**Background**

We supply storage grids to warehouses: bins are stacked in columns under a lattice of rails, and robots on top fetch them. We need a grid storage picking robot that lifts the top bin out of a column, carries it across the grid and sets it down in another column or at a picking station. It is a middle-priced industrial machine: the price matters, but a stopped grid costs our customers more.

**Goals**

- Carry 30 kg in a 3 kg bin, 649 x 449 mm and 220 or 330 mm high.
- Reach a bin on the floor, 5.4 m below the rails. Hoist at 1.6 m/s, accelerating at 2.5 m/s².
- Travel along both rail directions at 3.1 m/s, accelerating at 0.8 m/s². Change direction within 1 s.
- Run 20 h on a charge, at 100 W on average.

**Constraints**

- Cells measure 480 x 705 mm. Running lines are 480 mm apart for one direction and 682 mm for the other.
- Robots pass in neighbouring lanes at 705 mm pitch, and queue at every second cell (960 mm).
- Each bin's rim has four slots of 30 x 8 mm, 420 x 374 mm apart, over a ledge 21 mm below the rim.
- At most 600 mm above the rails, and 170 kg without the bin.
- Without power the bin must stay up, and the loaded robot must stop from full speed within 5 m. An emergency stop on top cuts all drives.
- Charging contacts are dead away from the charger.
- Tyres and batteries are changed on site, with the drives left in place.
- Dry store, 2 to 35 °C.
- 1,000 robots a year.

# The design

**Where the bin hangs**

The first choice is where the bin rides. Inside the body, under the machinery, it would sit over the wheels and could not tip the robot. But a 330 mm bin clear of the rails puts the gripper's underside at about 380 mm, and the hoist above it ends at 505 mm. Batteries 215 mm high on top of that make 720 mm, against a limit of 600. So I put the bin beside the body, under a cantilever. That takes two cells, which the queue allows.

Now the robot can tip. On the wheels for the overhang's direction, the bin's centre is 296 mm ahead of the front axle: 33 kg x 0.296 m = 9.8 kg·m. Braking adds about 4.6 kg·m (181 kg at 1 m/s², centre of mass about 0.25 m up). The batteries must work as the counterweight. Two lead batteries of 31 kg, centred 184 mm behind that axle, give 11.4 kg·m by themselves. I estimate the whole 148 kg robot's centre of mass 160 mm behind the axle, where about 100 mm is needed; this is to be weighed. Lithium cells would save some 40 kg, but take more than 7 kg·m of that moment with them, and cost more.

**Two sets of wheels, one down at a time**

Each direction has four wheels of 130 mm. Eight hub motors would need power cables to every wheel. One 750 W servo motor per direction, with toothed belts of 20:60 and 20:40 teeth, needs one. The full robot asks 181 x 0.8 x 0.065 = 9.4 Nm at the wheels; the motor gives 2.4 x 6 x 0.95 = 13.7 Nm, which leaves 4 Nm for rolling resistance. At 3.1 m/s it turns at 2,730 rpm, under its rated 3,000. Each of these motors has a 2 Nm spring-applied brake.

One wheel set is fixed to the bulkheads. The other rides on two 10 mm plates that slide up and down. Four electric cylinders could move them, but they would have to keep in step and hold the load at their ends of travel. I use one cross shaft with a crank of 15 mm throw at each end. It moves the plates 30 mm, lifts one set by 16 mm or the other by 14 mm, and rests at dead centre both times, so the load cannot turn it back. Lifting 166 kg takes 166 x 9.81 x 0.015 = 24 Nm at mid-stroke; the worm gearmotor is rated at 40 Nm and makes the half turn in about 0.6 s. The overhang's moment, about 190 Nm, goes into two track rollers at each plate's front edge, 225 mm apart: some 420 N each.

**Hoisting on four bands**

A 2 mm wire rope would need 22 turns on an 80 mm drum and wander 44 mm sideways. A steel band of 0.1 x 20 mm winds on itself and always leaves in the same plane. Four bands also keep the gripper level. With bin and gripper at 37.5 kg, acceleration pulls 462 N, or 58 MPa in each band; bending round a 70 mm sheave adds 193,000 x 0.1 / 70 = 276 MPa. Hard spring tape bears the sum, 334 MPa, once; that it does so at every lift of its life isn't shown, and must be worked out from the maker's fatigue strength, with the holes at the bands' ends.

All four bands wind on two brass reels on one shaft, so they pay out together. The full pack has a radius of 42.5 mm, so the reels need 19.6 Nm while accelerating and 15.6 Nm at steady speed. Two spur stages of 7.86:1 give 17.9 Nm rated and 23.9 Nm peak: the motor is over its rating only while it accelerates. The gearbox rides on the reel shaft and a thin strap takes its torque; bolted down rigidly, it would give that shaft a third and a fourth bearing to fight.

For a power cut, a spring of 253 N presses a lined arm on a 96 mm drum with 780 N. At a friction of 0.4 that holds 0.4 x 780 x 0.048 x 3 = 45 Nm at the reels, nearly three times the full bin's load. A solenoid of 250 N lifts the arm off against the 208 N it needs at the end of its stroke.

**Getting power down the column**

The gripper needs motors and sensors 5 m down. A trailing cable would need its own reel, so the bands carry 24 V, plus on one side and minus on the other, with data on top. Reels therefore sit on acetal sleeves, the bands end on laminate anchors, and ABS guards keep slack bands off the frame. Four split hooks enter the bin's slots and spread by 9°. The load pulls them further under the ledge, and self-locking worm gears hold them without current.

**Making a thousand a year**

At this volume I avoid large tools. Bulkheads, stringers and carriers are 6061 plate, laser cut and then milled where bearings sit. Tray, guide rails and fuse box are bent 5052 sheet, the outer panels 1.5 mm steel. Posts and top beams are 6063 extrusions, whose dies cost little and give grooves and ledges for nothing. The hoist's gears are 42CrMo4. Beyond the extrusion dies, only small pieces in large numbers get tools: the tyres, moulded on their rims over a bead; sixteen sintered carrier guides a robot; and eight stamped band clamps. The cut edges of the tray, the side panels and the front wall are broken by 0.3 mm. On the bent side panels, the front wall and the tray's lips that is handwork, which I accept.

Motors, bearings, belts, the pulleys of 20 and 60 teeth, contactor, sensors and batteries are bought. The leads to the sliding plates hang in loops, and holes that leads pass through in the bulkheads have grommets.

**Putting it together and opening it again**

The chassis grows from the front bulkhead: shift shaft, cross shaft, rear bulkhead, posts, tray, then the sliding plates, hubs and belts. The top frame is built round the hoist on a bench and set on whole. Batteries go in from above, and come out once the lid and two straps are off. A wheel comes off by five screws; its hub, bearings and belt stay.

**Check against the brief**

- Payload and hoisting: met on paper, but for the bands' fatigue; the margin against tipping is to be weighed. Motor speed at 1.6 m/s with the reels nearly empty is about 2,980 rpm.
- Reach: met. The gripper lands on a 220 mm bin on the floor with 0.7 m of band still on the reels.
- Travel speed and acceleration: met by calculation; rolling resistance is to be tested.
- Change of direction: about 0.6 s, met.
- Endurance: 2 x 12 V x 105 Ah = 2,520 Wh, and 20 h at 100 W take 2,000 Wh. Met in a warm store with new batteries, if the average holds. Near 2 °C lead batteries give up to a fifth less, which leaves nothing over, so that is to be tested. Discharging them by 79% also shortens their life, and worn to 80% they give only 2,520 x 0.8 x 0.8 = 1,613 Wh in the cold: missed. This stays open until larger batteries are fitted, or the buyer agrees to a charge in between.
- Passing: 700 mm over the tyres, so 5 mm between robots. That is enough only if the rails hold each of them within 2.5 mm sideways; their side play is still to be asked of the buyer.
- Queueing: met at rest. Top frames stand 14 mm apart, and a rear tyre 6.5 mm from a tall bin on the next robot. Driving up is still open, and is to be tested: on 41 mm of free band, braking at 0.8 m/s² would move the bin forward by 41 x 0.8 / 9.81 = 3.3 mm, and it could swing to twice that, 6.7 mm, and strike the tyre. So the controller brakes at only 0.4 m/s² whenever it drives up to another robot, eased in and out over the 0.4 s of one full swing. The bin then moves forward by 41 x 0.4 / 9.81 = 1.7 mm, plus up to 2.5 mm of swing left from setting off, when it leans back on the guide rails: 4.2 mm in all. Hooks 5 mm thick in 8 mm slots let it sit another 1.5 mm forward, which leaves 0.8 mm for errors in where the two robots stop. If those come to more, the raised gripper needs a stop at its front too. A stop from full speed costs 2.1 s more. Before release this is to be tried with a full 330 mm bin.
- Height: 545 mm to the top of the stop button, 559 mm with the chassis raised. Met.
- Mass: 148 kg, met.
- Bin held without power: met by calculation; lining friction is to be tested.
- Stopping without power: the brake's 12 Nm at the wheels gives 1.0 m/s², so 4.7 m once it grips. That leaves less than 0.1 s for it to close: to be tested. If it is slower, the wheel motors need stronger brakes, and the tipping sum must be done again.
- Emergency stop: met. It opens the main contactor, and all three brakes close.
- Charging contacts: met. A blocking diode keeps the pin dead.
- Tyres and batteries on site: met.
- Store climate: to be tested, above all the reels' plastic sleeves at 35 °C.
- Breakdowns: no verdict yet; the lives of bands, belts and bearings have to be calculated.
- Cost: not costed; to be done for 1,000 a year before release.

The spots I would watch are the 6.5 mm between a rear tyre and the next robot's tall bin, where the guide rails do not help, as they stop the gripper only sideways and towards its own body, and the bare bands, which are live in the column, though only at 24 V.

design.py (build123d, millimetres) builds the pieces and their assembly, and ends with product, the parts list, where each made piece names the folder of its shop programs. Part 1 of 4:

FILE: design.py
"""Cantilever grid storage robot: two sets of four wheels, a track shift, a band hoist and a bin gripper.

The overhang points to -x, z = 0 is the running face of the rails, the origin the middle of the cell under the body.
"""

from collections import defaultdict
from contextlib import contextmanager
from math import acos, asin, atan2, cos, degrees, dist, pi, radians, sin, sqrt, tan

from build123d import *


# Grid and bin
CELL_X, CELL_Y, GRID_DEPTH = 480, 705, 5400
BIN_L, BIN_W, BIN_H, BIN_RIM = 649, 449, 220, 23  # the grid's standard bin, 603 x 403 inside

# Screw holes, keys and bearings
CLEAR = {3: 3.4, 4: 4.5, 5: 5.5, 6: 6.6, 8: 9}  # ISO 273
PITCH = {3: 0.5, 4: 0.7, 5: 0.8, 6: 1, 8: 1.25}
KEYS = {14: (5, 12, 3, 2.3), 18: (6, 14, 3.5, 2.8), 20: (6, 14, 3.5, 2.8)}  # DIN 6885, by shaft: width, length, depth in shaft and in hub
BEARINGS = {"6002": (15, 20.4, 32, 9), "6003": (17, 22.8, 35, 10), "6804": (20, 23.8, 32, 7), "6806": (30, 33.7, 42, 7)}  # bore, inner ring, outside, width
SEAT_32, SEAT_35, AXLE_17, FLOAT = 31.99, 34.98, 17.01, 0.3  # M7 and N7 seats, k6 axle, and end float behind a bearing
CIRCLIP_D, CIRCLIP_T, CIRCLIP_GROOVE = 37, 1.5, 1.6  # DIN 472, for a bore of 35
SEALS, SEAL_W, SEAL_LAND = {30: 37, 20: 28}, 4, 0.1  # radial shaft seals: the H7 bore by shaft, the width, and what the ground land is under size (h11)

# Chassis
FLOOR_Z, TRAY_T, TOP_Z, LID_Z = 22, 5, 405, 505
DECK_Z = FLOOR_Z + TRAY_T
PLATE_T, BULKHEAD_X, FRAME_Y, STRINGER_Y, STRINGER_TOP = 10, 198, 286, 263, 140
BAY_X = BULKHEAD_X - PLATE_T
POST_Y, POST_DEEP, POST_Z = 273, 28.5, (DECK_Z + TOP_Z) / 2
POST_WIDE = FRAME_Y - POST_Y
POST_MID = POST_Y + POST_WIDE / 2
POST_SCREWS, POST_PORTS = (-150, -40, 40, 150), (7, 21)
FOOT_SCREWS_Y, FOOT_SCREWS_X, STRINGER_SCREWS_Z = (-200, -65, 65, 200), (-100, 100), (40, 120)
LIP_Y, LIP_SCREWS = 155, [(-110, 50), (110, 50)]

# Panels
EDGE_BREAK = 0.3
PANEL_T, PANEL_Z, SIDE_Y, REAR_X, SEAM_Y, NOSE_X = 1.5, 40, 328, 228, 284, 249
PANEL_SCREWS, PANEL_SCREW_Y, FLANGE_SCREW_Y = (-160, 0, 160), 277.5, 303
SKIRT_X, SKIRT_Z, ARCH_R, WALL_TOP = 246, 158, 73, 470
REAR_ARCH_R = 67
PAD_D, PAD_T, PADS = 48, 18, [(-220, 235), (220, 235)]
RAIL_Y, RAIL_BACK, RAIL_SIDE, RAIL_T, RAIL_SCREWS = 329, 24, 21, 2.5, (-87, 87)
BACK_FLARE, SIDE_FLARE = (26, 12, 25), (34, 20, 20)  # height of the bend, length, angle: they catch a gripper 7 mm off its way
WINDOW_W, WINDOW_Z = 184, 337
CONSOLE_GAP, CONSOLE_SCREWS = 24, [(y, z) for y in (-99, 99) for z in (331, 395)]
TOGGLES, RESET, DISPLAY = [(-25, 364), (10, 364)], (-68, 364), (56, 382)
CHARGE_Z, CHARGE_COLLAR, CHARGE_SCREW_Y, SHOE_W, SHOE_SCREWS = 85, 26, 20, 80, [(206, -25), (206, 25)]

# Wheels; along an axle, sizes count from the outer face of the plate that carries it
WHEEL_D, WHEEL_W, RIM_D, RIM_SCREW_R = 130, 18, 110, 25
AXLE_Z, X_AXLE, Y_AXLE, X_TRACK = WHEEL_D / 2, 184, 237, 682
WHEEL_OUT = CELL_X / 2 - BULKHEAD_X
CARRIER_Y = X_TRACK / 2 - WHEEL_OUT
HUB_D, HUB_END, RIM_FACE, COLLAR, SPIGOT = 60, 38, 48, 7, 3
BEAD_D, BEAD_W = 115, 12  # a bead on the rim keys the tyre against side thrust

# Wheel drives: HTD 5M belts, 20:60 and 20:40
BELT_PITCH, BELT_W, BELT_T, PITCH_LINE, PULLEY_W, PULLEY_L, PULLEY_Z = 5, 12, 1.7, 0.57, 14, 21, 5
SMALL_TEETH, HUB_TEETH, LARGE_TEETH = 20, 40, 60
GROOVE_DEEP, GROOVE_R, GROOVE_FLANK, TOOTH_R = 2.16, 1.56, 7, 0.48  # HTD 5M groove: depth, root radius, lean of the flanks, radius at the tips
MOTOR_BELT, X_BELT, Y_BELT = 450, 1225, 1340
MOTOR_REACH = 120.8  # centre distance of that belt
X_SHAFT, Y_SHAFT = (0, 335), (-141, 265)
X_IDLER, Y_IDLER, ROLLER_D, ROLLER_L, ECCENTRIC, RETAINER_T = (23, 265), (-70, 183), 42, 16.5, 3.5, 3
ECCENTRIC_ANGLE = {"x": 108, "y": -37}  # the middle of a take-up of 7 mm of belt
SHAFT_D, SEAT_D, STUB_D, SEAT_DEEP = 20, 15.01, 14, 8
COUPLING_Z, COUPLING_L, BELT_GAP = -75, 65, 6  # a motor belt is changed through the gap under the coupling
MOTOR_SQUARE, MOTOR_L, MOTOR_PILOT, MOTOR_PCD, MOUNT_T = 80, 132, 70, 90, 36  # servo flange 80
MOTOR_BRAKE_L = 26  # the wheel motors are so much longer for their spring-applied brakes
MOTOR_HOLES = [(MOTOR_PCD / 2 * cos(radians(a)), MOTOR_PCD / 2 * sin(radians(a))) for a in range(45, 360, 90)]

# Track shift
SHIFT_Z, THROW, CRANK_T, LINK_L, LINK_T = 90, 15, 15, 90, 8
WRIST_Z = SHIFT_Z + sqrt(LINK_L**2 - THROW**2)
LINK_PIN_THREAD = 13  # ISO 7379, M8
WRIST_WASHER_D, WRIST_WASHER_T = 16, 1.6  # ISO 7089, hardened: flush in the carrier, it spreads the force of the pin's narrow shoulder
WORM_KEY_L, CRANK_KEY_L, CRANK_SEAT = 56, 14, 14.02  # the cranks are pressed on as well as keyed
GUIDE_X, GUIDE_Z, GUIDE_D, GUIDE_W = 205, (125, 350), 19, 12  # track rollers NATR 6
KEEPER_D, KEEPER_BORE, KEEPER_WEB, KEEPER_PLAY = 30, 6.4, 2, 0.3  # the play a side takes up the rolled plate's tolerance
CARRIER_GUIDES = [(x, z) for x in (-GUIDE_X, GUIDE_X) for z in GUIDE_Z]
WORM_HOLES = [(37.5 * cos(radians(a)), 37.5 * sin(radians(a))) for a in range(45, 360, 90)]
SHIFT_SWITCHES = (SHIFT_Z - 33, SHIFT_Z + 33)
SWITCH_HOLES = (-9, 9)

# Track sensors
X_SENSOR, Y_SENSORS, SENSOR_HOLES, LEAD_HOLE = 120, [(-219, -179), (-219, 179)], (-17, 17), 5.5
SENSOR_Z = 15  # they clear the lips of crossing rails as the lifted wheels do

# Top frame
TOP_FRONT, TOP_REAR, TOP_Y = -714, 232, 332
TOP_L, TOP_X = TOP_REAR - TOP_FRONT, (TOP_REAR + TOP_FRONT) / 2
BEAM_H, BEAM_W, BEAM_WALL, BEAM_CROWN, BEAM_LEDGE = LID_Z - TOP_Z, 24, 6, 32, 44
BEAM_Y = TOP_Y - BEAM_W
RIB_FIRST, RIB_PITCH, RIB_GROOVES = 12.5, 7.5, 8
CLEAT_LEG, CLEAT_T, CLEAT_HOLE, CLEAT_Z, CLEAT_SCREWS = 40, 5, 28.5, 460, (-22, 22)
TAB_Y, TAB_Z = (-70, 80, 235), 430
LID_T, LID_INSET, LID_SCREWS_X, LID_SCREWS_Y = 2, 38.5, (-540, -200, 110), (-100, 100)
STOP_BUTTON, ANTENNA_X, ANTENNA_Y, ANTENNA_LEAD_Z = (-140, 220), 218.5, 160, 475

# Hoist: two spur stages in a shut case
REEL_Z, MODULE, GEAR_W, BACKLASH = 450, 1.5, 14, 0.1
MOTOR_TEETH, WHEEL_TEETH, PINION_TEETH, OUTPUT_TEETH = 21, 55, 20, 60
PINION_X = MODULE * (PINION_TEETH + OUTPUT_TEETH) / 2
HOIST_MOTOR_X = PINION_X + MODULE * (MOTOR_TEETH + WHEEL_TEETH) / 2
GEARBOX_Y, GEAR_ROOM, ROOM_R, ROOM_END, OUTPUT_D = -174, 32, 47.5, 161, 30
CASE_FLOOR, CASE_WALL, BREATHER = 8, 12, (0, 485)  # the floor carries the motor; a wall takes a bearing and its seal
CASE_X, CASE_Z = (-53, 176), (388, 501.5)
CASE_SCREWS, CASE_DOWELS = [(-44, 492), (-44, 400), (70, 395), (169, 492), (169, 400)], [(-24, 396), (169, 430)]
DOWEL_FIT, DOWEL_SLOT, DOWEL_DEEP = 4.02, 2, 7  # in the cover: a reamed hole, and a slot of that width and so much travel that points at it
TIE_Y, TIE_Z, TIE_W, TIE_T = GEARBOX_Y + (CASE_FLOOR + GEAR_ROOM) / 2, (385, 452), 20, 1.5  # the torque strap
TIGHT, ROLLER_SEAT, SHEAVE_SEAT = 0.012, 34.97, 34.85  # k6 on the hoist shafts, P7 in the rollers, tighter in plastic, which opens when warm
STEP_D, DRUM_SEAT, CUP_D, CUP_SEAT, CUP_FLANGE = 18, 18.025, 38, 38.01, 1  # the brake drum's seat is p6, a bearing cup's k6
REEL_Y, REEL_D, REEL_FLANGE, REEL_L, SLEEVE_D, PACK_D = 243, 80, 92, 63.5, 40, 85  # 6.1 m are wound on, and 0.7 m stay at full depth
LOCK_L, LOCK_PIN_R, REEL_KEY_L = 11.5, 15.5, 40
SLEEVE_PLAY = 0.15  # a sleeve swells on its shaft and when warm, and its reel must still turn on it for levelling
REEL_FLAT, REEL_BLEND, REEL_CLAMP_W, BAND_TAIL = 35, 25, 34, 10  # a band leaves its clamp over the blend, which strains it by 0.2%
BAND_W, BAND_T, BAND_X, NEAR_BAND_Y, FAR_BAND_Y = 20, 0.1, 170, 267, 290
BAND_L, BAND_TRIM = 7000, 3  # each corner of the gripper is trimmed so far up or down
SHORT_BAND_L = BAND_L - 2 * BAND_X  # shorter by as much as its path, so that all four packs are alike and pay out alike
SHEAVE_D, SHEAVE_FLANGE, SHEAVE_Z = 70, 80, 456  # 700 times the band's thickness
SHEAVES = [(-CELL_X + s * BAND_X + SHEAVE_D / 2, y) for s, y in ((-1, FAR_BAND_Y), (1, NEAR_BAND_Y))]
GUARD_T, GUARD_Y, GUARD_FLOOR, GUARD_ROOF, GUARD_SCREWS = 1.5, 252, 474, 498, [(x, 484) for x in (-90, -340, -560)]
BRUSH_X, TOP_SENSOR_Z = -66, 412

# Hoist brake. The spring's 253 N press the shoe on with 780 N, 1.1 MPa: 45 Nm at the reels against a full bin's 16.
DRUM_D, BRAKE_OUT, BRAKE_PIVOT, ARM_T, ARM_UNDER, ARM_OVER = 96, 15, (31, 384), 20, 10, 4
LINING_T, LINING_ARC = 4, (252, 294)
SPRING_X, SPRING_D, SPRING_WIRE, SPRING_COILS, SPRING_FREE, SPRING_FITTED = 131, 18, 2.5, 11, 66, 40
SEAT_Z = BRAKE_PIVOT[1] - ARM_UNDER - SPRING_FITTED
SEAT_SCREWS = [(SPRING_X + x, SEAT_Z - 8) for x in (-6, 6)]
SOLENOID_X, SOLENOID_Z, SOLENOID_W, SOLENOID_L, SOLENOID_STROKE, PLUNGER_Z = 157, 400, 56, 84, 5, 394
BRAKE_PLAY, WEAR_SENSOR = 3.8, (111, 398.5)  # the play is set by a screw and covers 1 mm of wear; the sensor sees the arm at 0.5
SOLENOID_SCREWS = [(22, 10), (22, 74)]  # beside the gear room, so that no thread opens into the grease

# Gripper; its sizes count from the middle of its underside
GRIP_Z, GRIP_TOP_Z = BIN_H + 15, 379
GRIP_X, GRIP_Y, GRIP_H, GRIP_T, COVER_T = 224, 323, 23.5, 2, 1.5
PIN_X, PIN_Y, PIN_D, PIN_L = 218.5, 317.5, 15, 84
BAR_HOLES = (28, 45)
HOOK_X, HOOK_Y, HOOK_Z, HOOK_T, HOOK_SPREAD, BARB_DROP = 210, 187, 12, 5, 9, 37
HOOK_MODULE, HOOK_TEETH, HOOK_SHAFT_D, HOOK_GEAR_X, BLOCK_X = 0.7, 20, 6, 174, 202.3
SECTOR_TEETH, SECTOR_W, SECTOR_FACE, SECTOR_FLATS, BARB_PLAY = 61, 12, (7, 15), 6.5, 1
HOOK_GAP = HOOK_MODULE * SECTOR_TEETH
BLOCK_SCREWS, ANCHOR_SCREWS, ANCHOR_T, ANCHOR_W = (-10, 10), (-8, 8), 14, 32
CLAMP_SCREWS, CLAMP_H, CLAMP_T, CLAMP_R, CLAMP_Z, HOOK_SENSOR_X = (-5, 5), 10, 2, 2.5, 31, 150
HOOK_MOTOR, HOOK_MOTOR_SCREWS = (161, HOOK_Y - HOOK_GAP - HOOK_MODULE * HOOK_TEETH / 2), [(-5, -20), (5, -10)]
FEELER, FOOT_D, FOOT_H = (187, 306), 12, GRIP_Z - BIN_H
FEELER_D, FEELER_OUT, FEELER_PITCH, FEELER_THREAD = 4, 2.5, 0.75, 10  # a bin switch's plunger stands so far out of its foot, and has as much travel to spare
CORNERS = [(1, 1), (-1, 1), (-1, -1), (1, -1)]
ANCHORS = [(sx * (BAND_X - ANCHOR_T / 2), sy * (NEAR_BAND_Y if sx > 0 else FAR_BAND_Y)) for sx, sy in CORNERS]

# Supply and boards
BATTERY_L, BATTERY_W, BATTERY_H, BATTERY_X, BATTERY_Y, BATTERY_PLAY = 330, 172, 215, 100, 76, 2
FRAME_SCREWS = [(0, -60), (0, 214), (-150, -99), (150, -99)]
STRAP_L, STRAP_T, STRAP_Z, STRAP_SCREWS = 120, 4, DECK_Z + BATTERY_H + 3, [(BATTERY_Y + y, 273) for y in (-14, 14)]
TERMINALS, TERMINAL_Z, LUG_T, LUG_L = [(0, -125), (0, 125)], BATTERY_H + 8, 3, 28  # minus and plus, tapped M8
POST_FUSE_L, LEAD_X, LEAD_UP, LEAD_CLIPS = 44, 28, 12, (30, 90, 150)  # the plus leads are clipped to the batteries, 36 clear of the straps
CHARGE_DIODE, CHARGE_FUSE, HOUSING_L, HOUSING_ROOM, LUG_Z, LUG_SLOT = (120, -150), (10, -150), 32, 26, 20.5, (12, 24)
BOX_X, BOX_Y, BOX_T, BOX_SCREWS_Y = (-224, -54), (-246, -96), 5, (-232, -196)
SOCKETS, FUSE, CONTACTOR, FOOT_T = [(-150, -126), (-86, -126)], (-122, -226), (-191, -140), 5.4
LOGIC_FUSE, PIN_LEAD, SHOE_STUD = (-110, -196), (-102, 62), (174, -116)
NEAR_TRUNK, FAR_TRUNK, TRUNK_OUT, CLIP_OUT, CABLE_BUSH_D, TRUNK_BUSH_D = (-236, 298), (256, 250), 13, 3.5, 19, 25
WALL_LEAD_Z, BRUSH_LEAD_Z = 215, 395
BOARD_T, BOARD_GAP = 2, 6
POWER_BOARD, POWER_AT, LEG_PITCH = (150, 180), (-171, 155), 20
POWER_HOLES = [(x, y) for x in (-69, 69) for y in (-62, 62)]
LOGIC_BOARD, LOGIC_AT = (130, 110), (195, 325)
LOGIC_HOLES = [(sx * 59, sy * 49) for sx, sy in CORNERS]
GRIP_BOARD = (90, 60)
GRIP_HOLES = [(sx * 40, sy * 25) for sx, sy in CORNERS]

# Sockets on the boards: x, y and, for those at an edge, the way they open
POWER_PLUGS = {"x": (-30, 82), "hoist": (30, 82), "shift": (-30, -82), "y": (30, -82), "plus": (66, 18), "minus": (66, 0), "charge": (66, -18),
               "ribbon": (-14, -5), "brake": (-67, 18), "y brake": (-67, 32), "x brake": (-67, 46), "bands": (-67, -18)}
LOGIC_PLUGS = {
    **{name: (-57, 38 - 15 * k, 180) for k, name in enumerate(("display", "switches", "x", "hoist", "y", "shift"))},
    **{name: (-44 + 14 * k, 47, 90) for k, name in enumerate(("supply", "coil", "top", "stop"))},
    **{name: (-44 + 12 * k, -47, 270) for k, name in enumerate(("track 3", "lining", "high", "low", "track 4", "track 2", "track 1"))},
    "ribbon": (-26, 0), "radio": (40, 28),
}
GRIP_PLUGS = {"bands": (-35, 0, 180), "motor 1": (8, 22, 90), "motor 2": (-8, -22, 270), "angle 1": (35, 12, 0), "angle 2": (-35, -12, 180),
              **{f"bin {k}": (sx * 27, sy * 22, 180 - 90 * sy) for k, (sx, sy) in enumerate(CORNERS, 1)}}


# Sketches and features


def outline(*corners):
    """A closed sketch. A corner is (x, y), (x, y, radius) or (x, y, -chamfer)."""
    with BuildSketch(mode=Mode.PRIVATE) as sketch:
        with BuildLine():
            Polyline(*[c[:2] for c in corners], close=True)
        make_face()
        for x, y, size in (c for c in corners if len(c) > 2 and c[2]):
            (fillet if size > 0 else chamfer)(sketch.vertices().sort_by_distance((x, y, 0))[0], abs(size))
    return sketch.sketch


def oblong(x0, x1, y0, y1, r=0):
    return outline((x0, y0, r), (x1, y0, r), (x1, y1, r), (x0, y1, r))


def both_ways(*half):
    """An outline that is symmetric about the y axis, from its right half."""
    return outline(*half, *[(-c[0], *c[1:]) for c in reversed(half)])


def slots(centres, length, width, angle=0):
    with BuildSketch(mode=Mode.PRIVATE) as sketch, Locations(*centres):
        SlotCenterToCenter(length, width, rotation=angle)
    return sketch.sketch


def folded(path, t, r):
    """The section of a bent sheet that lies to the left of path, with inner radius r."""
    points = [Vector(*p) for p in path]
    normals = [(b - a).normalized().rotate(Axis.Z, 90) for a, b in zip(points, points[1:])]
    right, left = [], []
    for p, before, after in zip(points, normals[:1] + normals, normals + normals[-1:]):
        q, turn = p + (before + after) * (t / (1 + before.dot(after))), before.cross(after).Z
        radii = (0, 0) if abs(turn) < 1e-6 else (r + t, r) if turn > 0 else (r, r + t)
        right.append((p.X, p.Y, radii[0]))
        left.append((q.X, q.Y, radii[1]))
    return outline(*right, *reversed(left))


def polar(r, angle, about=(0, 0)):
    return about[0] + r * cos(radians(angle)), about[1] + r * sin(radians(angle))


def involute_gear(module, teeth, backlash=BACKLASH):
    """Spur teeth of 20 degrees, one of them on +x."""
    pitch = module * teeth / 2
    base, tip, root = pitch * cos(radians(20)), pitch + module, pitch - 1.25 * module
    foot = max(base, root)

    def half(r):
        roll = acos(base / max(r, base))
        return degrees((pi * module - backlash) / (4 * pitch) + tan(radians(20)) - radians(20) - tan(roll) + roll)

    with BuildSketch(mode=Mode.PRIVATE) as sketch:
        with BuildLine(mode=Mode.PRIVATE) as tooth:
            for s in (-1, 1):
                ThreePointArc(*[polar(r, s * half(r)) for r in (foot, pitch, tip)])
                if foot > root:
                    Line(polar(root, s * half(root)), polar(foot, s * half(root)))
            ThreePointArc(polar(tip, -half(tip)), (tip, 0), polar(tip, half(tip)))
            ThreePointArc(*[polar(root, a) for a in (half(root), 180 / teeth, 360 / teeth - half(root))])
        make_face([e.rotate(Axis.Z, 360 * k / teeth) for k in range(teeth) for e in tooth.edges()])
    return sketch.sketch


def pad(sketch, start, end, plane=Plane.XY, mode=Mode.ADD):
    """Extrudes a sketch from start to end along the plane's normal."""
    extrude(plane.offset(start).location * sketch, amount=end - start, dir=plane.z_dir, mode=mode)


def pocket(sketch, start, end, plane=Plane.XY):
    pad(sketch, start, end, plane, Mode.SUBTRACT)


def turned(*profile):
    """Revolves a half section of (radius, z) corners about z."""
    revolve(Plane.XZ.location * outline(*profile), Axis.Z)


def boss(centres, d, start, end, plane=Plane.XY, mode=Mode.ADD):
    with Locations(*[plane.location * Pos(x, y, (start + end) / 2) for x, y in centres]):
        Cylinder(d / 2, abs(end - start), mode=mode)


def holes(centres, d, start, end, plane=Plane.XY):
    boss(centres, d, start, end, plane, Mode.SUBTRACT)


def countersunk(centres, m, mouth, end, plane=Plane.XY, d=None, sunk=0):
    """Holes for ISO 10642 screws of thread m, with their heads at mouth, or sunk below it."""
    d, rim, flip = d or CLEAR[m], 1.12 * m + sunk, Rot(180 * (end > mouth), 0, 0)
    holes(centres, d, mouth, end, plane)
    with Locations(*[plane.location * Pos(x, y, mouth) * flip for x, y in centres]):
        Cone(d / 2, rim, rim - d / 2, align=(Align.CENTER, Align.CENTER, Align.MAX), mode=Mode.SUBTRACT)


def cut_edges(builder, t):
    """The edges in which a sheet's cut faces meet its two sides."""
    across = lambda e: e.geom_type == GeomType.LINE and abs(e.length - t) < 0.001
    return [e for face in builder.faces() if any(map(across, face.edges())) for e in face.edges() if not across(e)]


def brush(edges, size):
    """Breaks the edges of a bent sheet; size 0 leaves them as the laser cuts them."""
    if size:  # what no cutter reaches after bending is brushed off the blank by hand, with no program
        chamfer(edges, size)


def hub_keyway(d, start, end):
    width, _, _, deep = KEYS[d]
    pocket(oblong(-width / 2, width / 2, 0, d / 2 + deep), start, end)


def shaft_keyways(d, places, length=None):
    width, usual, deep, _ = KEYS[d]
    pocket(slots([(z, 0) for z in places], (length or usual) - width, width), d / 2 - deep, d, Plane.ZX)


def tip_radius(teeth):
    return teeth * BELT_PITCH / (2 * pi) - PITCH_LINE


def pulley_teeth(teeth):
    """The section of an HTD 5M pulley, with a tooth on +x."""
    tip = tip_radius(teeth)
    apex = (tip - GROOVE_DEEP + GROOVE_R - GROOVE_R / sin(radians(GROOVE_FLANK)), 0)
    groove = outline((*apex, GROOVE_R), *[polar(tip + 1 - apex[0], s * GROOVE_FLANK, apex) for s in (-1, 1)])
    with BuildSketch(mode=Mode.PRIVATE) as sketch:
        Circle(tip)
        with PolarLocations(0, teeth, 180 / teeth):
            add(groove, mode=Mode.SUBTRACT)
        fillet([v for v in sketch.vertices() if abs(Vector(v).length - tip) < 0.01 and abs(v.Y) > 0.01], TOOTH_R)
    return sketch.sketch


MIDDLE = [(0, 0)]


# Chassis. Upright plates have x along the plate, y up from the rails, and their outer face at z = 0.

TRAY_SCREWS = [
    *[(s * (BAY_X + PLATE_T / 2), y) for s in (-1, 1) for y in FOOT_SCREWS_Y],
    *[(x, s * (STRINGER_Y - PLATE_T / 2)) for s in (-1, 1) for x in FOOT_SCREWS_X],
    *[(sx * (BULKHEAD_X + POST_PORTS[1]), sy * POST_MID) for sx, sy in CORNERS],
]


def make_tray(edge=EDGE_BREAK):
    end, nose = REAR_X - PANEL_T, PANEL_T - SKIRT_X
    with BuildPart() as tray:
        wing = [(end - 18, LIP_Y + 6, 2.5), (end, LIP_Y + 6, 2), (end, FRAME_Y, 2), (-end, FRAME_Y, 2)]
        pad(outline(*wing, *[(x, -y, r) for x, y, r in reversed(wing)]), 0, TRAY_T)
        brush(tray.faces().filter_by(Plane.XY).edges(), edge)
        with BuildPart() as lips:
            pad(folded([(nose, 38), (nose, 0), (end, 0), (end, 38)], TRAY_T, 7), -LIP_Y, LIP_Y, Plane.XZ)
            brush(lips.faces().filter_by(Plane.XZ).edges(), edge)
        holes(TRAY_SCREWS, CLEAR[5], 0, TRAY_T)
        holes(Y_SENSORS, LEAD_HOLE, 0, TRAY_T)
        holes([SHOE_STUD], CLEAR[5], 0, TRAY_T)
        holes(FRAME_SCREWS + SHOE_SCREWS + CHARGE_HOLES + [(x, y + v) for x, y in Y_SENSORS for v in SENSOR_HOLES], 4, 0, TRAY_T)
        holes([(y, z - FLOOR_Z) for y, z in LIP_SCREWS], 4, end - TRAY_T, end, Plane.YZ)
    return tray.part


def axle_seats(reach):
    centres = [(-reach, AXLE_Z), (reach, AXLE_Z)]
    holes(centres, 17, -SPIGOT, 0)
    countersunk(centres, 8, -PLATE_T, 0)


def shaft_seat(centre):
    """The seat of a 6002 bearing, open to the inside."""
    holes([centre], 26, -PLATE_T, 0)
    holes([centre], SEAT_32, -PLATE_T, SEAT_DEEP + FLOAT - PLATE_T)


def lead_in(builder, diameters, levels):
    """Chamfers the mouths of the seats of these diameters."""
    rings = builder.edges().filter_by(GeomType.CIRCLE)
    chamfer([e for e in rings if e.is_closed and round(2 * e.radius, 2) in diameters and round(e.arc_center.Z, 2) in levels], 0.4)


def bulkhead(hand):
    """What both bulkheads have. The plate's x is hand times the robot's y."""
    pad(oblong(-FRAME_Y, FRAME_Y, DECK_Z, TOP_Z, 2), -PLATE_T, 0)
    for y0, y1, z0, z1 in ((45, 200, 55, 240), (-45, 25, 125, 200), (-85, 85, 295, 385)):
        pocket(oblong(hand * y0, hand * y1, z0, z1, 15), -PLATE_T, 0)
    axle_seats(Y_AXLE)
    shaft_seat((hand * Y_SHAFT[0], Y_SHAFT[1]))
    y, z = polar(ECCENTRIC, ECCENTRIC_ANGLE["y"], Y_IDLER)
    holes([(hand * y, z)], 6, -PLATE_T, 0)
    holes([(hand * FAR_TRUNK[0], FAR_TRUNK[1])], CABLE_BUSH_D, -PLATE_T, 0)
    holes([(s * POST_MID, POST_Z + z) for s in (-1, 1) for z in POST_SCREWS], CLEAR[5], -PLATE_T, 0)
    countersunk([(s * (STRINGER_Y - PLATE_T / 2), z) for s in (-1, 1) for z in STRINGER_SCREWS_Z], 5, 0, -PLATE_T)
    holes([(-PLATE_T / 2, y) for y in FOOT_SCREWS_Y], 5, DECK_Z, DECK_Z + 14, Plane.ZX)


def make_front_bulkhead():
    with BuildPart() as plate:
        bulkhead(-1)
        pocket(oblong(-250, -110, 295, 385, 15), -PLATE_T, 0)
        holes(PADS + [(-y, z) for y, z in STRAP_SCREWS], 5, -PLATE_T, 0)
        holes([(x - POWER_AT[0], y + POWER_AT[1]) for x, y in POWER_HOLES], 4, -PLATE_T, 0)
        holes([(-PLATE_T / 2, -y) for y in BOX_SCREWS_Y], 5, TOP_Z - 12, TOP_Z, Plane.ZX)
        lead_in(plate, (17, SEAT_32), (0, -PLATE_T))
    return plate.part


def make_rear_bulkhead():
    with BuildPart() as plate:
        bulkhead(1)
        for y in TAB_Y:
            pad(outline((y - 15, TOP_Z), (y + 15, TOP_Z), (y + 15, TAB_Z + 12, 8), (y - 15, TAB_Z + 12, 8)), -PLATE_T, 0)
        pocket(slots([(Y_SHAFT[0] + x, Y_SHAFT[1] - MOTOR_REACH + y) for x, y in MOTOR_HOLES], 6, CLEAR[5], 90), -PLATE_T, 0)
        countersunk([(y, TAB_Z) for y in TAB_Y], 5, -PLATE_T, 0)
        holes(STRAP_SCREWS, 5, -PLATE_T, 0)
        holes([(TIE_Y, TIE_Z[0])], 6, -PLATE_T, 0)
        holes([PIN_LEAD], CABLE_BUSH_D, -PLATE_T, 0)
        holes([NEAR_TRUNK], TRUNK_BUSH_D, -PLATE_T, 0)
        holes([(x + LOGIC_AT[0], y + LOGIC_AT[1]) for x, y in LOGIC_HOLES], 4, -PLATE_T, 0)
        holes(CONSOLE_SCREWS + [(s * CHARGE_SCREW_Y, CHARGE_Z) for s in (-1, 1)], 4, -PLATE_T, 0)
        lead_in(plate, (17, SEAT_32), (0, -PLATE_T))
    return plate.part


def make_stringer():
    with BuildPart() as plate:
        pad(oblong(-BAY_X, BAY_X, DECK_Z, STRINGER_TOP, 2), -PLATE_T, 0)
        for s in (-1, 1):
            pocket(oblong(s * 60, s * 160, 55, 115, 15), -PLATE_T, 0)
            holes([(z, -PLATE_T / 2) for z in STRINGER_SCREWS_Z], 5, s * BAY_X, s * (BAY_X - 13), Plane.YZ)
        shaft_seat((0, SHIFT_Z))
        holes([(x, SHIFT_Z + y) for x, y in WORM_HOLES], CLEAR[6], -PLATE_T, 0)
        holes([(x, z) for x in SWITCH_HOLES for z in SHIFT_SWITCHES], 4, -PLATE_T, 0)
        holes([(-PLATE_T / 2, x) for x in FOOT_SCREWS_X], 5, DECK_Z, DECK_Z + 14, Plane.ZX)
        lead_in(plate, (SEAT_32,), (-PLATE_T,))
    return plate.part


POST_END, WING_END = TOP_Z - POST_Z, SIDE_Y - PANEL_T - 0.2 - POST_Y


def post(*wing):
    """An extruded post, x outward from the bulkhead. It is drilled alike from both ends, and fits left and right."""
    pad(outline((POST_DEEP - 4, POST_WIDE, 2), (0, POST_WIDE, 0.5), (0, 0, 0.5), (POST_DEEP, 0, 0.5), *wing), -POST_END, POST_END)
    holes([(POST_WIDE / 2, z) for z in POST_SCREWS], 5, 0, 18, Plane.YZ)
    holes([(s * (z - POST_Z), GUIDE_X - BULKHEAD_X) for s in (-1, 1) for z in GUIDE_Z], 6, 0, POST_WIDE, Plane.ZX)
    for s in (-1, 1):
        holes([(x, POST_WIDE / 2) for x in POST_PORTS], 5, s * POST_END, s * (POST_END - 14))


def make_rear_post():
    with BuildPart() as rear:
        post((POST_DEEP, WING_END, 2), (POST_DEEP - 4, WING_END, 0.5))
        holes([(PANEL_SCREW_Y - POST_Y, z) for z in PANEL_SCREWS], 4, POST_DEEP - 9, POST_DEEP, Plane.YZ)
        holes([(FLANGE_SCREW_Y - POST_Y, z) for z in PANEL_SCREWS], 4, POST_DEEP - 4, POST_DEEP, Plane.YZ)
    return rear.part


def make_front_post():
    """Its hollow nose stands beside the front wheel, with a groove for the side panel."""
    tip, inner, groove, lip = NOSE_X - BULKHEAD_X, 31, WING_END + 2, WING_END + 4
    with BuildPart() as front:
        post((POST_DEEP, inner, 0.5), (tip, inner, 1), (tip, lip, 1), (POST_DEEP, lip, 0.5), (POST_DEEP, groove, 0.5),
             (POST_DEEP + 4, groove, 0.4), (POST_DEEP + 4, WING_END, 0.4), (POST_DEEP - 4, WING_END, 0.5))
        pocket(oblong(POST_DEEP + 2, tip - 4, inner + 3, WING_END - 3, 2), -POST_END, POST_END)
        holes([(PIN_Y - POST_Y, z) for z in RAIL_SCREWS], 4, tip - 4, tip, Plane.YZ)
    return front.part


def make_far_guide_rail():
    """Leads the gripper's rear corner up the front post. Both legs are flared below, and the screws lie flush."""
    corner, tip = 2 * RAIL_T, -NOSE_X - RAIL_SIDE
    (back_z, back, back_angle), (side_z, side, side_angle) = BACK_FLARE, SIDE_FLARE
    with BuildPart() as rail:
        pad(folded([(-NOSE_X, RAIL_Y - RAIL_BACK), (-NOSE_X, RAIL_Y), (tip, RAIL_Y)], RAIL_T, RAIL_T), side_z + corner, TOP_Z)
        pad(folded([polar(back, back_angle - 90, (-NOSE_X, back_z)), (-NOSE_X, back_z), (-NOSE_X, TOP_Z)], RAIL_T, RAIL_T),
            corner + 1 - RAIL_Y, RAIL_BACK - RAIL_Y, Plane.XZ)
        pad(folded([polar(side, side_angle - 90, (RAIL_Y, side_z)), (RAIL_Y, side_z), (RAIL_Y, TOP_Z)], RAIL_T, RAIL_T), tip, -NOSE_X - corner - 1, Plane.YZ)
        countersunk([(PIN_Y, POST_Z + z) for z in RAIL_SCREWS], 4, -NOSE_X - RAIL_T, -NOSE_X, Plane.YZ, CLEAR[5])
    return rail.part


def make_near_guide_rail():
    far = make_far_guide_rail()
    with BuildPart() as rail:
        mirror(far, Plane.XZ)
    return rail.part


def make_far_panel(edge=EDGE_BREAK):
    notch, notch_top = X_AXLE - 37, AXLE_Z + 49
    with BuildPart() as panel:
        pad(folded([(REAR_X, SEAM_Y + 0.5), (REAR_X, SIDE_Y), (-REAR_X - 1.5, SIDE_Y)], PANEL_T, 2), PANEL_Z, TOP_Z - 0.5)
        for s in (-1, 1):
            pocket(outline((s * notch, 0), (s * NOSE_X, 0), (s * NOSE_X, notch_top), (s * notch, notch_top, 25)), -SIDE_Y, 6 - SIDE_Y, Plane.XZ)
        brush(cut_edges(panel, PANEL_T), edge)
        holes([(FLANGE_SCREW_Y, POST_Z + z) for z in PANEL_SCREWS], CLEAR[4], REAR_X - PANEL_T, REAR_X, Plane.YZ)
    return panel.part


def make_near_panel(edge=EDGE_BREAK):
    far = make_far_panel(edge)
    with BuildPart() as panel:
        mirror(far, Plane.XZ)
    return panel.part


REAR_PANEL_SCREWS = [(s * PANEL_SCREW_Y, POST_Z + z) for s in (-1, 1) for z in PANEL_SCREWS[1:]] + LIP_SCREWS


def make_rear_panel():
    """Its arches pass over the tyres, so it comes off the processor board with the wheels on."""
    edge, top = SEAM_Y - 0.5, TOP_Z - 0.5
    with BuildPart() as panel:
        pad(both_ways((edge, PANEL_Z, 1), (edge, top, 1), (WINDOW_W / 2, top, 1), (WINDOW_W / 2, WINDOW_Z, 15)), 0, PANEL_T)
        pocket(slots([(s * Y_AXLE, AXLE_Z - 20) for s in (-1, 1)], 40, 2 * REAR_ARCH_R, 90), 0, PANEL_T)
        fillet([e for e in panel.edges().filter_by(Axis.Z) if abs(e.center().X) > edge - 0.1 and e.center().Y < WHEEL_D or e.center().Y < PANEL_Z + 0.1], 2)
        holes([(0, CHARGE_Z)], 31, 0, PANEL_T)
        holes(REAR_PANEL_SCREWS, CLEAR[4], 0, PANEL_T)
    return panel.part


def make_front_wall(edge=EDGE_BREAK):
    """Steps out below the pads into a skirt with two wheel arches."""
    path = [(-REAR_X, WALL_TOP), (-REAR_X, SKIRT_Z + SKIRT_X - REAR_X), (-SKIRT_X, SKIRT_Z), (-SKIRT_X, PANEL_Z + 3)]
    with BuildPart() as wall:
        pad(folded(path, PANEL_T, 2), -SEAM_Y, SEAM_Y, Plane.XZ)
        pocket(slots([(s * Y_AXLE, AXLE_Z - 20) for s in (-1, 1)], 40, 2 * ARCH_R, 90), -SKIRT_X, PANEL_T - SKIRT_X, Plane.YZ)
        brush(cut_edges(wall, PANEL_T), edge)
        holes(PADS, CLEAR[5], -REAR_X, PANEL_T - REAR_X, Plane.YZ)
    return wall.part


def make_pad():
    with BuildPart() as bumper:
        turned((CLEAR[5] / 2, 0), (PAD_D / 2, 0), (PAD_D / 2, PAD_T, -3), (5.5, PAD_T), (5.5, PAD_T - 7), (CLEAR[5] / 2, PAD_T - 7))
    return bumper.part


# Wheels


def make_stub_axle():
    end = HUB_END - 0.2
    with BuildPart() as axle:
        turned((3.4, 0.2 - SPIGOT), (8.49, 0.2 - SPIGOT, -0.5), (8.49, 0), (11, 0), (11, COLLAR), (8.5, COLLAR), (8.5, end, -0.8), (3.4, end))
        holes(MIDDLE, 8, -SPIGOT, 13)
        holes(MIDDLE, 8, end - 17, end)
    return axle.part


def make_bearing_spacer():
    with BuildPart() as spacer:
        turned((8.6, 0), (11, 0), (11, HUB_END - COLLAR - 20), (8.6, HUB_END - COLLAR - 20))
    return spacer.part


RIM_SCREWS = [polar(RIM_SCREW_R, 90 + 72 * k) for k in range(5)]


def make_hub():
    """Bearing housing, wheel flange and HTD 5M pulley in one."""
    waist, neck, flange = 21, PULLEY_Z + PULLEY_W, 25
    with BuildPart() as hub:
        pad(pulley_teeth(HUB_TEETH), PULLEY_Z, neck)
        holes(MIDDLE, 2 * waist, PULLEY_Z, neck)
        turned((15, PULLEY_Z), (waist, PULLEY_Z), (waist, flange), (HUB_D / 2 - 0.02, flange),
               (HUB_D / 2 - 0.02, HUB_END, -0.8), (SEAT_35 / 2, HUB_END, -0.5), (SEAT_35 / 2, COLLAR), (15, COLLAR))
        holes(RIM_SCREWS, 5, flange, HUB_END)
    return hub.part


BEAD = [(d / 2, WHEEL_OUT + s * BEAD_W / 2) for d, s in ((RIM_D, -1), (BEAD_D, -1), (BEAD_D, 1), (RIM_D, 1))]


def make_rim():
    back, face = WHEEL_OUT - WHEEL_W / 2, WHEEL_OUT + WHEEL_W / 2
    with BuildPart() as rim:
        turned((4, RIM_FACE), (4, 45), (14.5, 45), (14.5, HUB_END), (HUB_D / 2, HUB_END), (HUB_D / 2, back, -0.8), (RIM_D / 2, back),
               *BEAD, (RIM_D / 2, face), (47, face), (42.5, RIM_FACE + 1), (34, RIM_FACE + 1, -EDGE_BREAK), (34, RIM_FACE))
        countersunk(RIM_SCREWS, 5, RIM_FACE, HUB_END)
    return rim.part


def make_tyre():
    """Polyurethane rubber of 95 Shore A: a front wheel's 720 N squeeze it by 0.4 mm."""
    back, face = WHEEL_OUT - WHEEL_W / 2, WHEEL_OUT + WHEEL_W / 2
    with BuildPart() as tyre:
        turned((RIM_D / 2, back), (WHEEL_D / 2, back, 2.5), (WHEEL_D / 2, face, 2.5), (RIM_D / 2, face), *reversed(BEAD))
    return tyre.part


# Wheel drives and track shift

SHOULDER = SEAT_DEEP - PLATE_T - BEARINGS["6002"][3]
PULLEY_KEY, LARGE_PULLEY_Z, LARGE_KEY, WORM_KEY = 15, -15, -24, -46.5


def shaft_end(face, step, end, stub=STUB_D):
    """A shaft's end in a plate whose outer face lies at face: shoulder, bearing seat and stub."""
    return [(SHAFT_D / 2, face + SHOULDER, -0.5), (SEAT_D / 2, face + SHOULDER), (SEAT_D / 2, face + step),
            (stub / 2, face + step), (stub / 2, face + end, -0.5), (0, face + end)]


def cross_shaft(inner_end, keys=()):
    """z = 0 at the outer face of the plate that carries it."""
    with BuildPart() as shaft:
        turned((0, inner_end), (SHAFT_D / 2, inner_end, -0.8), *shaft_end(0, PULLEY_Z - 1, PULLEY_Z + PULLEY_L))
        shaft_keyways(STUB_D, [PULLEY_KEY])
        if keys:
            shaft_keyways(SHAFT_D, keys)
    return shaft.part


def make_drive_stub():
    return cross_shaft(COUPLING_Z + BELT_GAP / 2, [LARGE_KEY])


def make_x_cross_shaft():
    return cross_shaft(BELT_GAP / 2 - COUPLING_Z - 2 * CARRIER_Y)


def make_y_cross_shaft():
    return cross_shaft(BELT_GAP / 2 - COUPLING_Z - 2 * BULKHEAD_X)


def make_shift_shaft():
    with BuildPart() as shaft:
        half = shaft_end(STRINGER_Y, 1, 1 + CRANK_T, CRANK_SEAT)
        turned(*half, *[(c[0], -c[1], *c[2:]) for c in reversed(half)])
        shaft_keyways(STUB_D, [s * (STRINGER_Y + 1 + CRANK_T / 2) for s in (-1, 1)], CRANK_T + KEYS[STUB_D][0])
        shaft_keyways(SHAFT_D, [STRINGER_Y + WORM_KEY], WORM_KEY_L)
    return shaft.part


def make_motor_mount():
    """Stands between motor and plate; the belt leaves by its throat."""
    half, throat, flare = MOTOR_SQUARE / 2, 18.5, radians(15)
    apex = -throat / sin(flare)
    mouth = (MOTOR_SQUARE - apex) * tan(flare)
    with BuildPart() as mount:
        pad(oblong(-half, half, -half, half, 6), 0, MOUNT_T)
        pocket(outline((0, apex, throat), (mouth, MOTOR_SQUARE), (-mouth, MOTOR_SQUARE)), 0, MOUNT_T)
        holes(MIDDLE, MOTOR_PILOT, 0, 3.5)
        holes(MOTOR_HOLES, CLEAR[5], 0, MOUNT_T)
    return mount.part


def make_eccentric():
    """Turned about its screw by a pin in the collar, it tightens a wheel belt."""
    with BuildPart() as eccentric:
        turned((0, 0), (11, 0), (11, COLLAR), (AXLE_17 / 2, COLLAR), (AXLE_17 / 2, COLLAR + 10, -0.5), (0, COLLAR + 10))
        holes([(ECCENTRIC, 0)], CLEAR[6], 0, COLLAR + 10)
        holes([(0, 2.8)], 2.5, -11, -5, Plane.YZ)
    return eccentric.part


def make_tension_roller():
    """Its bearing lies between a shoulder and a circlip."""
    r, seat, shoulder = ROLLER_D / 2, ROLLER_SEAT / 2, COLLAR - PULLEY_Z
    groove = shoulder + BEARINGS["6003"][3]
    with BuildPart() as roller:
        turned((15, 0), (r, 0, -0.5), (r, ROLLER_L, -0.5), (seat, ROLLER_L, -0.5), (seat, groove + CIRCLIP_GROOVE), (CIRCLIP_D / 2, groove + CIRCLIP_GROOVE),
               (CIRCLIP_D / 2, groove), (seat, groove), (seat, shoulder), (15, shoulder))
    return roller.part


def make_carrier():
    """Carries two X wheels. It is symmetric, and fits both sides."""
    with BuildPart() as plate:
        pad(both_ways((160, FLOOR_Z, 10), (221, 45, 10), (221, 380, 10)), -PLATE_T, 0)
        for s in (-1, 1):
            pocket(outline((s * 40, 60, 15), (s * 150, 60, 15), (s * 178, 130, 15), (s * 178, 275, 15), (s * 110, 275, 15), (s * 40, 205, 15)), -PLATE_T, 0)
        pocket(slots([(0, SHIFT_Z)], 2 * THROW, 20), -PLATE_T, 0)
        pocket(slots([(x, z + WRIST_Z - SHIFT_Z - LINK_L) for x, z in CARRIER_GUIDES], 2 * THROW + 2, GUIDE_D + 0.1, 90), -PLATE_T, 0)
        pocket(slots([(s * MOTOR_REACH + x, X_SHAFT[1] + y) for s in (-1, 1) for x, y in MOTOR_HOLES], 6, CLEAR[5]), -PLATE_T, 0)
        axle_seats(X_AXLE)
        shaft_seat(X_SHAFT)
        x, z = polar(ECCENTRIC, ECCENTRIC_ANGLE["x"], X_IDLER)
        holes([(-x, z), (x, z)], 6, -PLATE_T, 0)
        holes([(0, WRIST_Z)], 8, -PLATE_T, 0)
        holes([(0, WRIST_Z)], WRIST_WASHER_D + 0.2, -PLATE_T, WRIST_WASHER_T - PLATE_T)
        holes([(-PLATE_T / 2, s * X_SENSOR + x) for s in (-1, 1) for x in SENSOR_HOLES], 4, FLOOR_Z, FLOOR_Z + 10, Plane.ZX)
        holes([(-PLATE_T / 2, s * X_SENSOR) for s in (-1, 1)], LEAD_HOLE, FLOOR_Z, 60, Plane.ZX)
        lead_in(plate, (17, SEAT_32), (0, -PLATE_T))
    return plate.part


KEEPER_T = KEEPER_WEB + (GUIDE_W - PLATE_T) / 2 - KEEPER_PLAY


def make_carrier_guide():
    """An oil-filled sintered disc. One on each side of a roller keeps the carrier in its plane."""
    with BuildPart() as guide:
        turned((0, 0), (KEEPER_D / 2, 0), (KEEPER_D / 2, KEEPER_T), (GUIDE_D / 2 + 0.7, KEEPER_T), (GUIDE_D / 2 + 0.4, KEEPER_WEB), (0, KEEPER_WEB))
        holes(MIDDLE, KEEPER_BORE, 0, KEEPER_WEB)
    return guide.part

def make_crank():
    with BuildPart() as crank:
        boss(MIDDLE, 30, 0, CRANK_T)
        pad(slots([(0, -THROW / 2)], THROW, 20, 90), 0, CRANK_T)
        holes(MIDDLE, STUB_D, 0, CRANK_T)
        hub_keyway(STUB_D, 0, CRANK_T)
        holes([(0, -THROW)], 8, 0, CRANK_T)
        holes([(CRANK_T / 2, 0)], 4, 0, 15, Plane.ZX)
    return crank.part


def make_shift_link():
    with BuildPart() as link:
        pad(slots([(0, LINK_L / 2)], LINK_L, 24, 90), -LINK_T / 2, LINK_T / 2)
        holes([(0, 0), (0, LINK_L)], 12, -LINK_T / 2, LINK_T / 2)
    return link.part


# Top frame. A beam has x inward from its ribbed face, y up from its lower edge, z along it.


def beam(length):
    ribs = [c for k in range(RIB_GROOVES) for y in [RIB_FIRST + k * RIB_PITCH] for c in ((0, y - 1.2), (1.2, y - 0.5), (1.2, y + 0.5), (0, y + 1.2))]
    ledge, roof, wall = BEAM_H - LID_T, BEAM_H - BEAM_WALL, BEAM_W - BEAM_WALL
    pad(outline((3, 0, 1), (0, 10), *ribs, (0, 67), (3, 85, 100), (9, BEAM_H, 2), (BEAM_CROWN, BEAM_H), (BEAM_CROWN, ledge),
                (BEAM_LEDGE, ledge, 0.5), (BEAM_LEDGE, roof, 0.5), (BEAM_W, roof, 2), (BEAM_W, 0, 0.5)), -length / 2, length / 2)
    pocket(outline((5.5, 4, 1), (3.8, 11), (3.8, 68), (6.2, 84), (10, roof, 1), (wall, roof, 1), (wall, 4, 1)), -length / 2, length / 2)
    for s in (-1, 1):
        split(bisect_by=Plane((0, 0, s * length / 2), z_dir=(1, 0, s)), keep=Keep.BOTTOM)
    wall_holes([(s * (length / 2 - BEAM_W - CLEAT_HOLE), CLEAT_Z + z) for s in (-1, 1) for z in CLEAT_SCREWS], 5)


def wall_holes(places, d, deep=BEAM_WALL):
    """Holes in a beam's inner wall, each by its place along the beam and its height above the rails."""
    holes([(z - TOP_Z, along) for along, z in places], d, BEAM_W - deep, BEAM_W, Plane.YZ)


def ledge_holes(places):
    holes([(along, LID_INSET) for along in places], 4, BEAM_H - BEAM_WALL, BEAM_H, Plane.ZX)


def make_near_beam():
    with BuildPart() as side:
        beam(TOP_L)
        wall_holes([(-BULKHEAD_X - x - TOP_X, TOP_Z + CLEAT_HOLE) for x in POST_PORTS], 5)
        wall_holes([(x - TOP_X, SHEAVE_Z) for x, _ in SHEAVES], 6)
        wall_holes([(x + v - TOP_X, z) for x, z in ((BRUSH_X, REEL_Z), (-CELL_X, TOP_SENSOR_Z)) for v in SWITCH_HOLES], 4)
        wall_holes([(x - TOP_X, z) for x, z in GUARD_SCREWS], 4)
        wall_holes([(-TOP_X, REEL_Z)], CUP_D)
        ledge_holes([x - TOP_X for x in LID_SCREWS_X])
    return side.part


def make_far_beam():
    near = make_near_beam()
    with BuildPart() as side:
        mirror(near, Plane.XY)
    return side.part


def make_front_beam():
    with BuildPart() as end:
        beam(2 * TOP_Y)
        ledge_holes(LID_SCREWS_Y)
    return end.part


def make_rear_beam():
    with BuildPart() as end:
        beam(2 * TOP_Y)
        ledge_holes(LID_SCREWS_Y)
        wall_holes([(y, TAB_Z) for y in TAB_Y], 5)
        wall_holes([(-ANTENNA_Y, ANTENNA_LEAD_Z)], CABLE_BUSH_D)
        holes([(s * ANTENNA_Y, TOP_REAR - ANTENNA_X) for s in (-1, 1)], 6, BEAM_H - BEAM_WALL, BEAM_H, Plane.ZX)
    return end.part


def cleat(length, screws):
    with BuildPart() as angle:
        pad(outline((0, 0), (CLEAT_LEG, 0), (CLEAT_LEG, CLEAT_T), (CLEAT_T, CLEAT_T), (CLEAT_T, CLEAT_LEG), (0, CLEAT_LEG)), -length / 2, length / 2)
        holes([(CLEAT_HOLE, z) for z in screws], CLEAR[5], 0, CLEAT_T, Plane.YZ)
        holes([(z, CLEAT_HOLE) for z in screws], CLEAR[5], 0, CLEAT_T, Plane.ZX)
    return angle.part


BRACKET_SCREWS = [x - sum(POST_PORTS) / 2 for x in POST_PORTS]


def make_corner_cleat():
    return cleat(66, CLEAT_SCREWS)


def make_post_bracket():
    return cleat(27, BRACKET_SCREWS)


STRIP_SCREWS = [(TOP_REAR - LID_INSET, y) for y in LID_SCREWS_Y]
LID_SCREWS = [(x, s * (TOP_Y - LID_INSET)) for x in LID_SCREWS_X for s in (-1, 1)] + [(TOP_FRONT + LID_INSET, y) for y in LID_SCREWS_Y]
LID_EDGE = BEAM_CROWN + 0.5


def make_lid():
    with BuildPart() as lid:
        pad(oblong(TOP_FRONT + LID_EDGE, TOP_REAR - LID_EDGE, LID_EDGE - TOP_Y, TOP_Y - LID_EDGE, 1), 0, LID_T)
        holes(LID_SCREWS + STRIP_SCREWS, CLEAR[4], 0, LID_T)
        holes([STOP_BUTTON], 22.5, 0, LID_T)  # IEC 60947-5-1 mounting hole
    return lid.part


def make_lid_strip():
    """A beaded strip that holds the lid's rear edge down; x = 0 at its screws."""
    half = TOP_Y - LID_EDGE
    beads = [c for x in (-8, -17) for c in ((x + 2.5, 2), (x + 1.2, 3.2, 1), (x - 1.2, 3.2, 1), (x - 2.5, 2))]
    with BuildPart() as strip:
        pad(outline((-24, 0), (6, 0), (6, 2, 0.5), *beads, (-24, 2, 0.5)), -half, half)
        holes([(y, 0) for y in LID_SCREWS_Y], CLEAR[4], 0, 2, Plane.ZX)
    return strip.part


# Hoist. The reel shaft runs in the two side beams only; the gearbox rides on it, and a strap takes its torque.

GEAR_AXES = [(x, REEL_Z) for x in (0, PINION_X, HOIST_MOTOR_X)]  # reel shaft, pinion shaft, motor
GEAR_BOSS, OUTPUT_BOSS, OUTPUT_KEY, OUTPUT_SCREW, REEL_KEY_Y = 23.5, 33, 12, 40, REEL_Y + 37
REEL_SHOULDER, CASE_DEEP, CASE_PAD, GEAR_HALF = BEAM_Y - CUP_FLANGE, CASE_FLOOR + GEAR_ROOM, CASE_WALL - CASE_FLOOR, GEAR_ROOM / 4
GEAR_SEATS = [BEARINGS[size][2] for size in ("6806", "6804")]  # H7


def gear_seats(builder, room):
    """The bearing seats of case and cover; room is the z of the face toward the gears."""
    for centre, d in zip(GEAR_AXES, GEAR_SEATS):
        holes([centre], d, room - 7.1, room + 7.1)
    lead_in(builder, GEAR_SEATS, (room,))


def make_gear_case():
    """Holds 90 g of fluid gear grease, which stands below the seals. It is filled by the breather's hole; liquid gasket lies under cover and motor."""
    (front, rear), (low, high), lug, motor = CASE_X, CASE_Z, TIE_Z[1], HOIST_MOTOR_X - MOTOR_SQUARE / 2 - 0.5
    with BuildPart() as case:
        pad(outline((front, low, 8), (rear, low, 8), (rear, lug - 10, 9), (BULKHEAD_X, lug - 10, 1), (BULKHEAD_X, lug + 10, 1), (rear, lug + 10, 9),
                    (rear, high, 8), (front, high, 8)), -CASE_DEEP, CASE_PAD)
        pocket(oblong(motor, BULKHEAD_X, low, high), 0, CASE_PAD)
        holes(GEAR_AXES[:1], 2 * ROOM_R, -CASE_DEEP, -CASE_FLOOR)
        pocket(outline((0, REEL_Z - ROOM_R), (ROOM_END, REEL_Z - ROOM_R, 9), (ROOM_END, REEL_Z + ROOM_R, 9), (0, REEL_Z + ROOM_R)), -CASE_DEEP, -CASE_FLOOR)
        for centre, d in zip(GEAR_AXES, SEALS.values()):  # by the second bore an anvil backs the pinion shaft while the brake drum is pressed on
            holes([centre], d, -CASE_FLOOR, CASE_PAD)
        holes(GEAR_AXES[2:], MOTOR_PILOT, -CASE_FLOOR, 0)
        holes([BREATHER], 8, -CASE_FLOOR, CASE_PAD)
        countersunk([(HOIST_MOTOR_X + x, REEL_Z + y) for x, y in MOTOR_HOLES], 5, -CASE_FLOOR, 0)
        holes(CASE_SCREWS, 5, -CASE_DEEP, 15 - CASE_DEEP)
        holes(CASE_DOWELS, 4, -CASE_DEEP, 11 - CASE_DEEP)
        holes([(lug, -CASE_DEEP / 2)], 6, BULKHEAD_X - 14, BULKHEAD_X, Plane.YZ)
        gear_seats(case, -CASE_FLOOR)
        lead_in(case, SEALS.values(), (CASE_PAD,))
    return case.part


def make_brake_plate():
    """The gear case's cover, which carries the brake outside. One dowel locates it and one clocks it. No tapped hole opens into the gear room."""
    (front, _), (low, high), rear = CASE_X, CASE_Z, BAY_X - 2
    (x0, z0), (x1, z1) = CASE_DOWELS
    with BuildPart() as plate:
        pad(outline((front, low, 8), (-5, low, 10), (15, 370, 10), (85, 370, 10), (112, SEAT_Z - 17, 10), (150, SEAT_Z - 17, 10), (rear, low, 10), (rear, high, 5),
                    (front, high, 8)), -CASE_WALL, 0)
        for centre, d in zip(GEAR_AXES, SEALS.values()):
            holes([centre], d, -CASE_WALL, 0)
        countersunk(CASE_SCREWS, 5, -CASE_WALL, 0)
        holes(CASE_DOWELS[:1], DOWEL_FIT, -DOWEL_DEEP, 0)
        pocket(slots(CASE_DOWELS[1:], DOWEL_SLOT, DOWEL_FIT, degrees(atan2(z1 - z0, x1 - x0))), -DOWEL_DEEP, 0)
        holes([BRAKE_PIVOT], 6, -CASE_WALL, 0)
        holes(SEAT_SCREWS + [(SOLENOID_X + x, SOLENOID_Z + z) for x, z in SOLENOID_SCREWS], 4, -CASE_WALL, 0)
        holes([(WEAR_SENSOR[0] + x, WEAR_SENSOR[1]) for x in SWITCH_HOLES], 4, -CASE_WALL, 7.5 - CASE_WALL)
        gear_seats(plate, 0)
        lead_in(plate, SEALS.values(), (-CASE_WALL,))
    return plate.part


def make_torque_strap():
    """The load pulls it taut; across its thickness it gives, so that the gearbox follows the reel shaft."""
    with BuildPart() as strap:
        pad(slots([(0, sum(TIE_Z) / 2)], TIE_Z[1] - TIE_Z[0], TIE_W, 90), 0, TIE_T)
        holes([(0, z) for z in TIE_Z], CLEAR[6], 0, TIE_T)
    return strap.part


def make_gear_wheel():
    with BuildPart() as wheel:
        pad(involute_gear(MODULE, WHEEL_TEETH), -GEAR_W / 2, GEAR_W / 2)
        boss(MIDDLE, GEAR_BOSS, -GEAR_HALF, GEAR_HALF)
        holes(MIDDLE, SHAFT_D, -GEAR_W, GEAR_W)
        hub_keyway(SHAFT_D, -GEAR_W, GEAR_W)
    return wheel.part


OUTPUT_SEATS = [(-GEAR_HALF - 7, -GEAR_HALF), (3 * GEAR_HALF, 3 * GEAR_HALF + 7)]
OUTPUT_LANDS = [(-GEAR_HALF - CASE_WALL, OUTPUT_SEATS[0][0]), (OUTPUT_SEATS[1][1], 3 * GEAR_HALF + CASE_WALL)]


def make_output_wheel():
    """Its hollow hub runs in two 6806 bearings, and slides on the reel shaft over a long key. A cone leads each seal's lip on to its land."""
    ((inner, low), (high, outer)), ((first, _), (_, last)) = OUTPUT_SEATS, OUTPUT_LANDS
    r, land, neck, start, end = (OUTPUT_D + TIGHT) / 2, (OUTPUT_D - SEAL_LAND) / 2, OUTPUT_D / 2 - 0.6, first - 1.5, OUTPUT_SCREW + 5
    with BuildPart() as wheel:
        pad(involute_gear(MODULE, OUTPUT_TEETH), -GEAR_W / 2, GEAR_W / 2)
        turned((0, start), (neck, start), (land, first), (land, inner), (r, inner), (r, low), (OUTPUT_BOSS / 2, low), (OUTPUT_BOSS / 2, high), (r, high), (r, outer),
               (land, outer), (land, last), (neck, last + 1.5), (neck, end, -0.3), (0, end))
        holes(MIDDLE, SHAFT_D, start, end)
        hub_keyway(SHAFT_D, start, end)
        holes([(0, OUTPUT_SCREW)], 4, 0, neck, Plane.YZ)
    return wheel.part


def make_motor_pinion():
    with BuildPart() as pinion:
        pad(involute_gear(MODULE, MOTOR_TEETH), -GEAR_W / 2, GEAR_W / 2)
        boss(MIDDLE, 26, 0, 16)
        holes(MIDDLE, STUB_D, -GEAR_W, 16)
        hub_keyway(STUB_D, -GEAR_W, 16)
        holes([(0, 11.5)], 4, 0, 13, Plane.YZ)
    return pinion.part


DRUM_W, DRUM_HUB, DRUM_KEY = ARM_T + 2, 18, 8.5
DRUM_SHOULDER = GEAR_HALF + CASE_WALL + BRAKE_OUT - DRUM_W / 2
PINION_SEATS = [(-GEAR_HALF - 7, -GEAR_HALF), (GEAR_HALF, 3 * GEAR_HALF + 8)]


def make_pinion_shaft():
    """z = 0 in the middle of the pinion; the gear wheel sits on +z. The step at -z ends inside the brake drum, which an end screw draws against the shoulder."""
    ((start, low), (high, end)), r, land, step = PINION_SEATS, (SHAFT_D + TIGHT) / 2, (SHAFT_D - SEAL_LAND) / 2, DRUM_SEAT / 2
    tip = 0.5 - DRUM_SHOULDER - DRUM_HUB
    with BuildPart() as shaft:
        turned((0, tip), (step, tip, -0.8), (step, -DRUM_SHOULDER), (land - 0.2, -DRUM_SHOULDER), (land, 1 - DRUM_SHOULDER), (land, start),
               (r, start), (r, low), (GEAR_BOSS / 2, low), (GEAR_BOSS / 2, high), (r, high), (r, end, -0.8), (0, end))
        pad(involute_gear(MODULE, PINION_TEETH), -GEAR_W / 2, GEAR_W / 2)
        holes(MIDDLE, 6, tip, tip + 12)
        shaft_keyways(SHAFT_D, [2 * GEAR_HALF])
        shaft_keyways(STEP_D, [-DRUM_SHOULDER - DRUM_KEY])
    return shaft.part
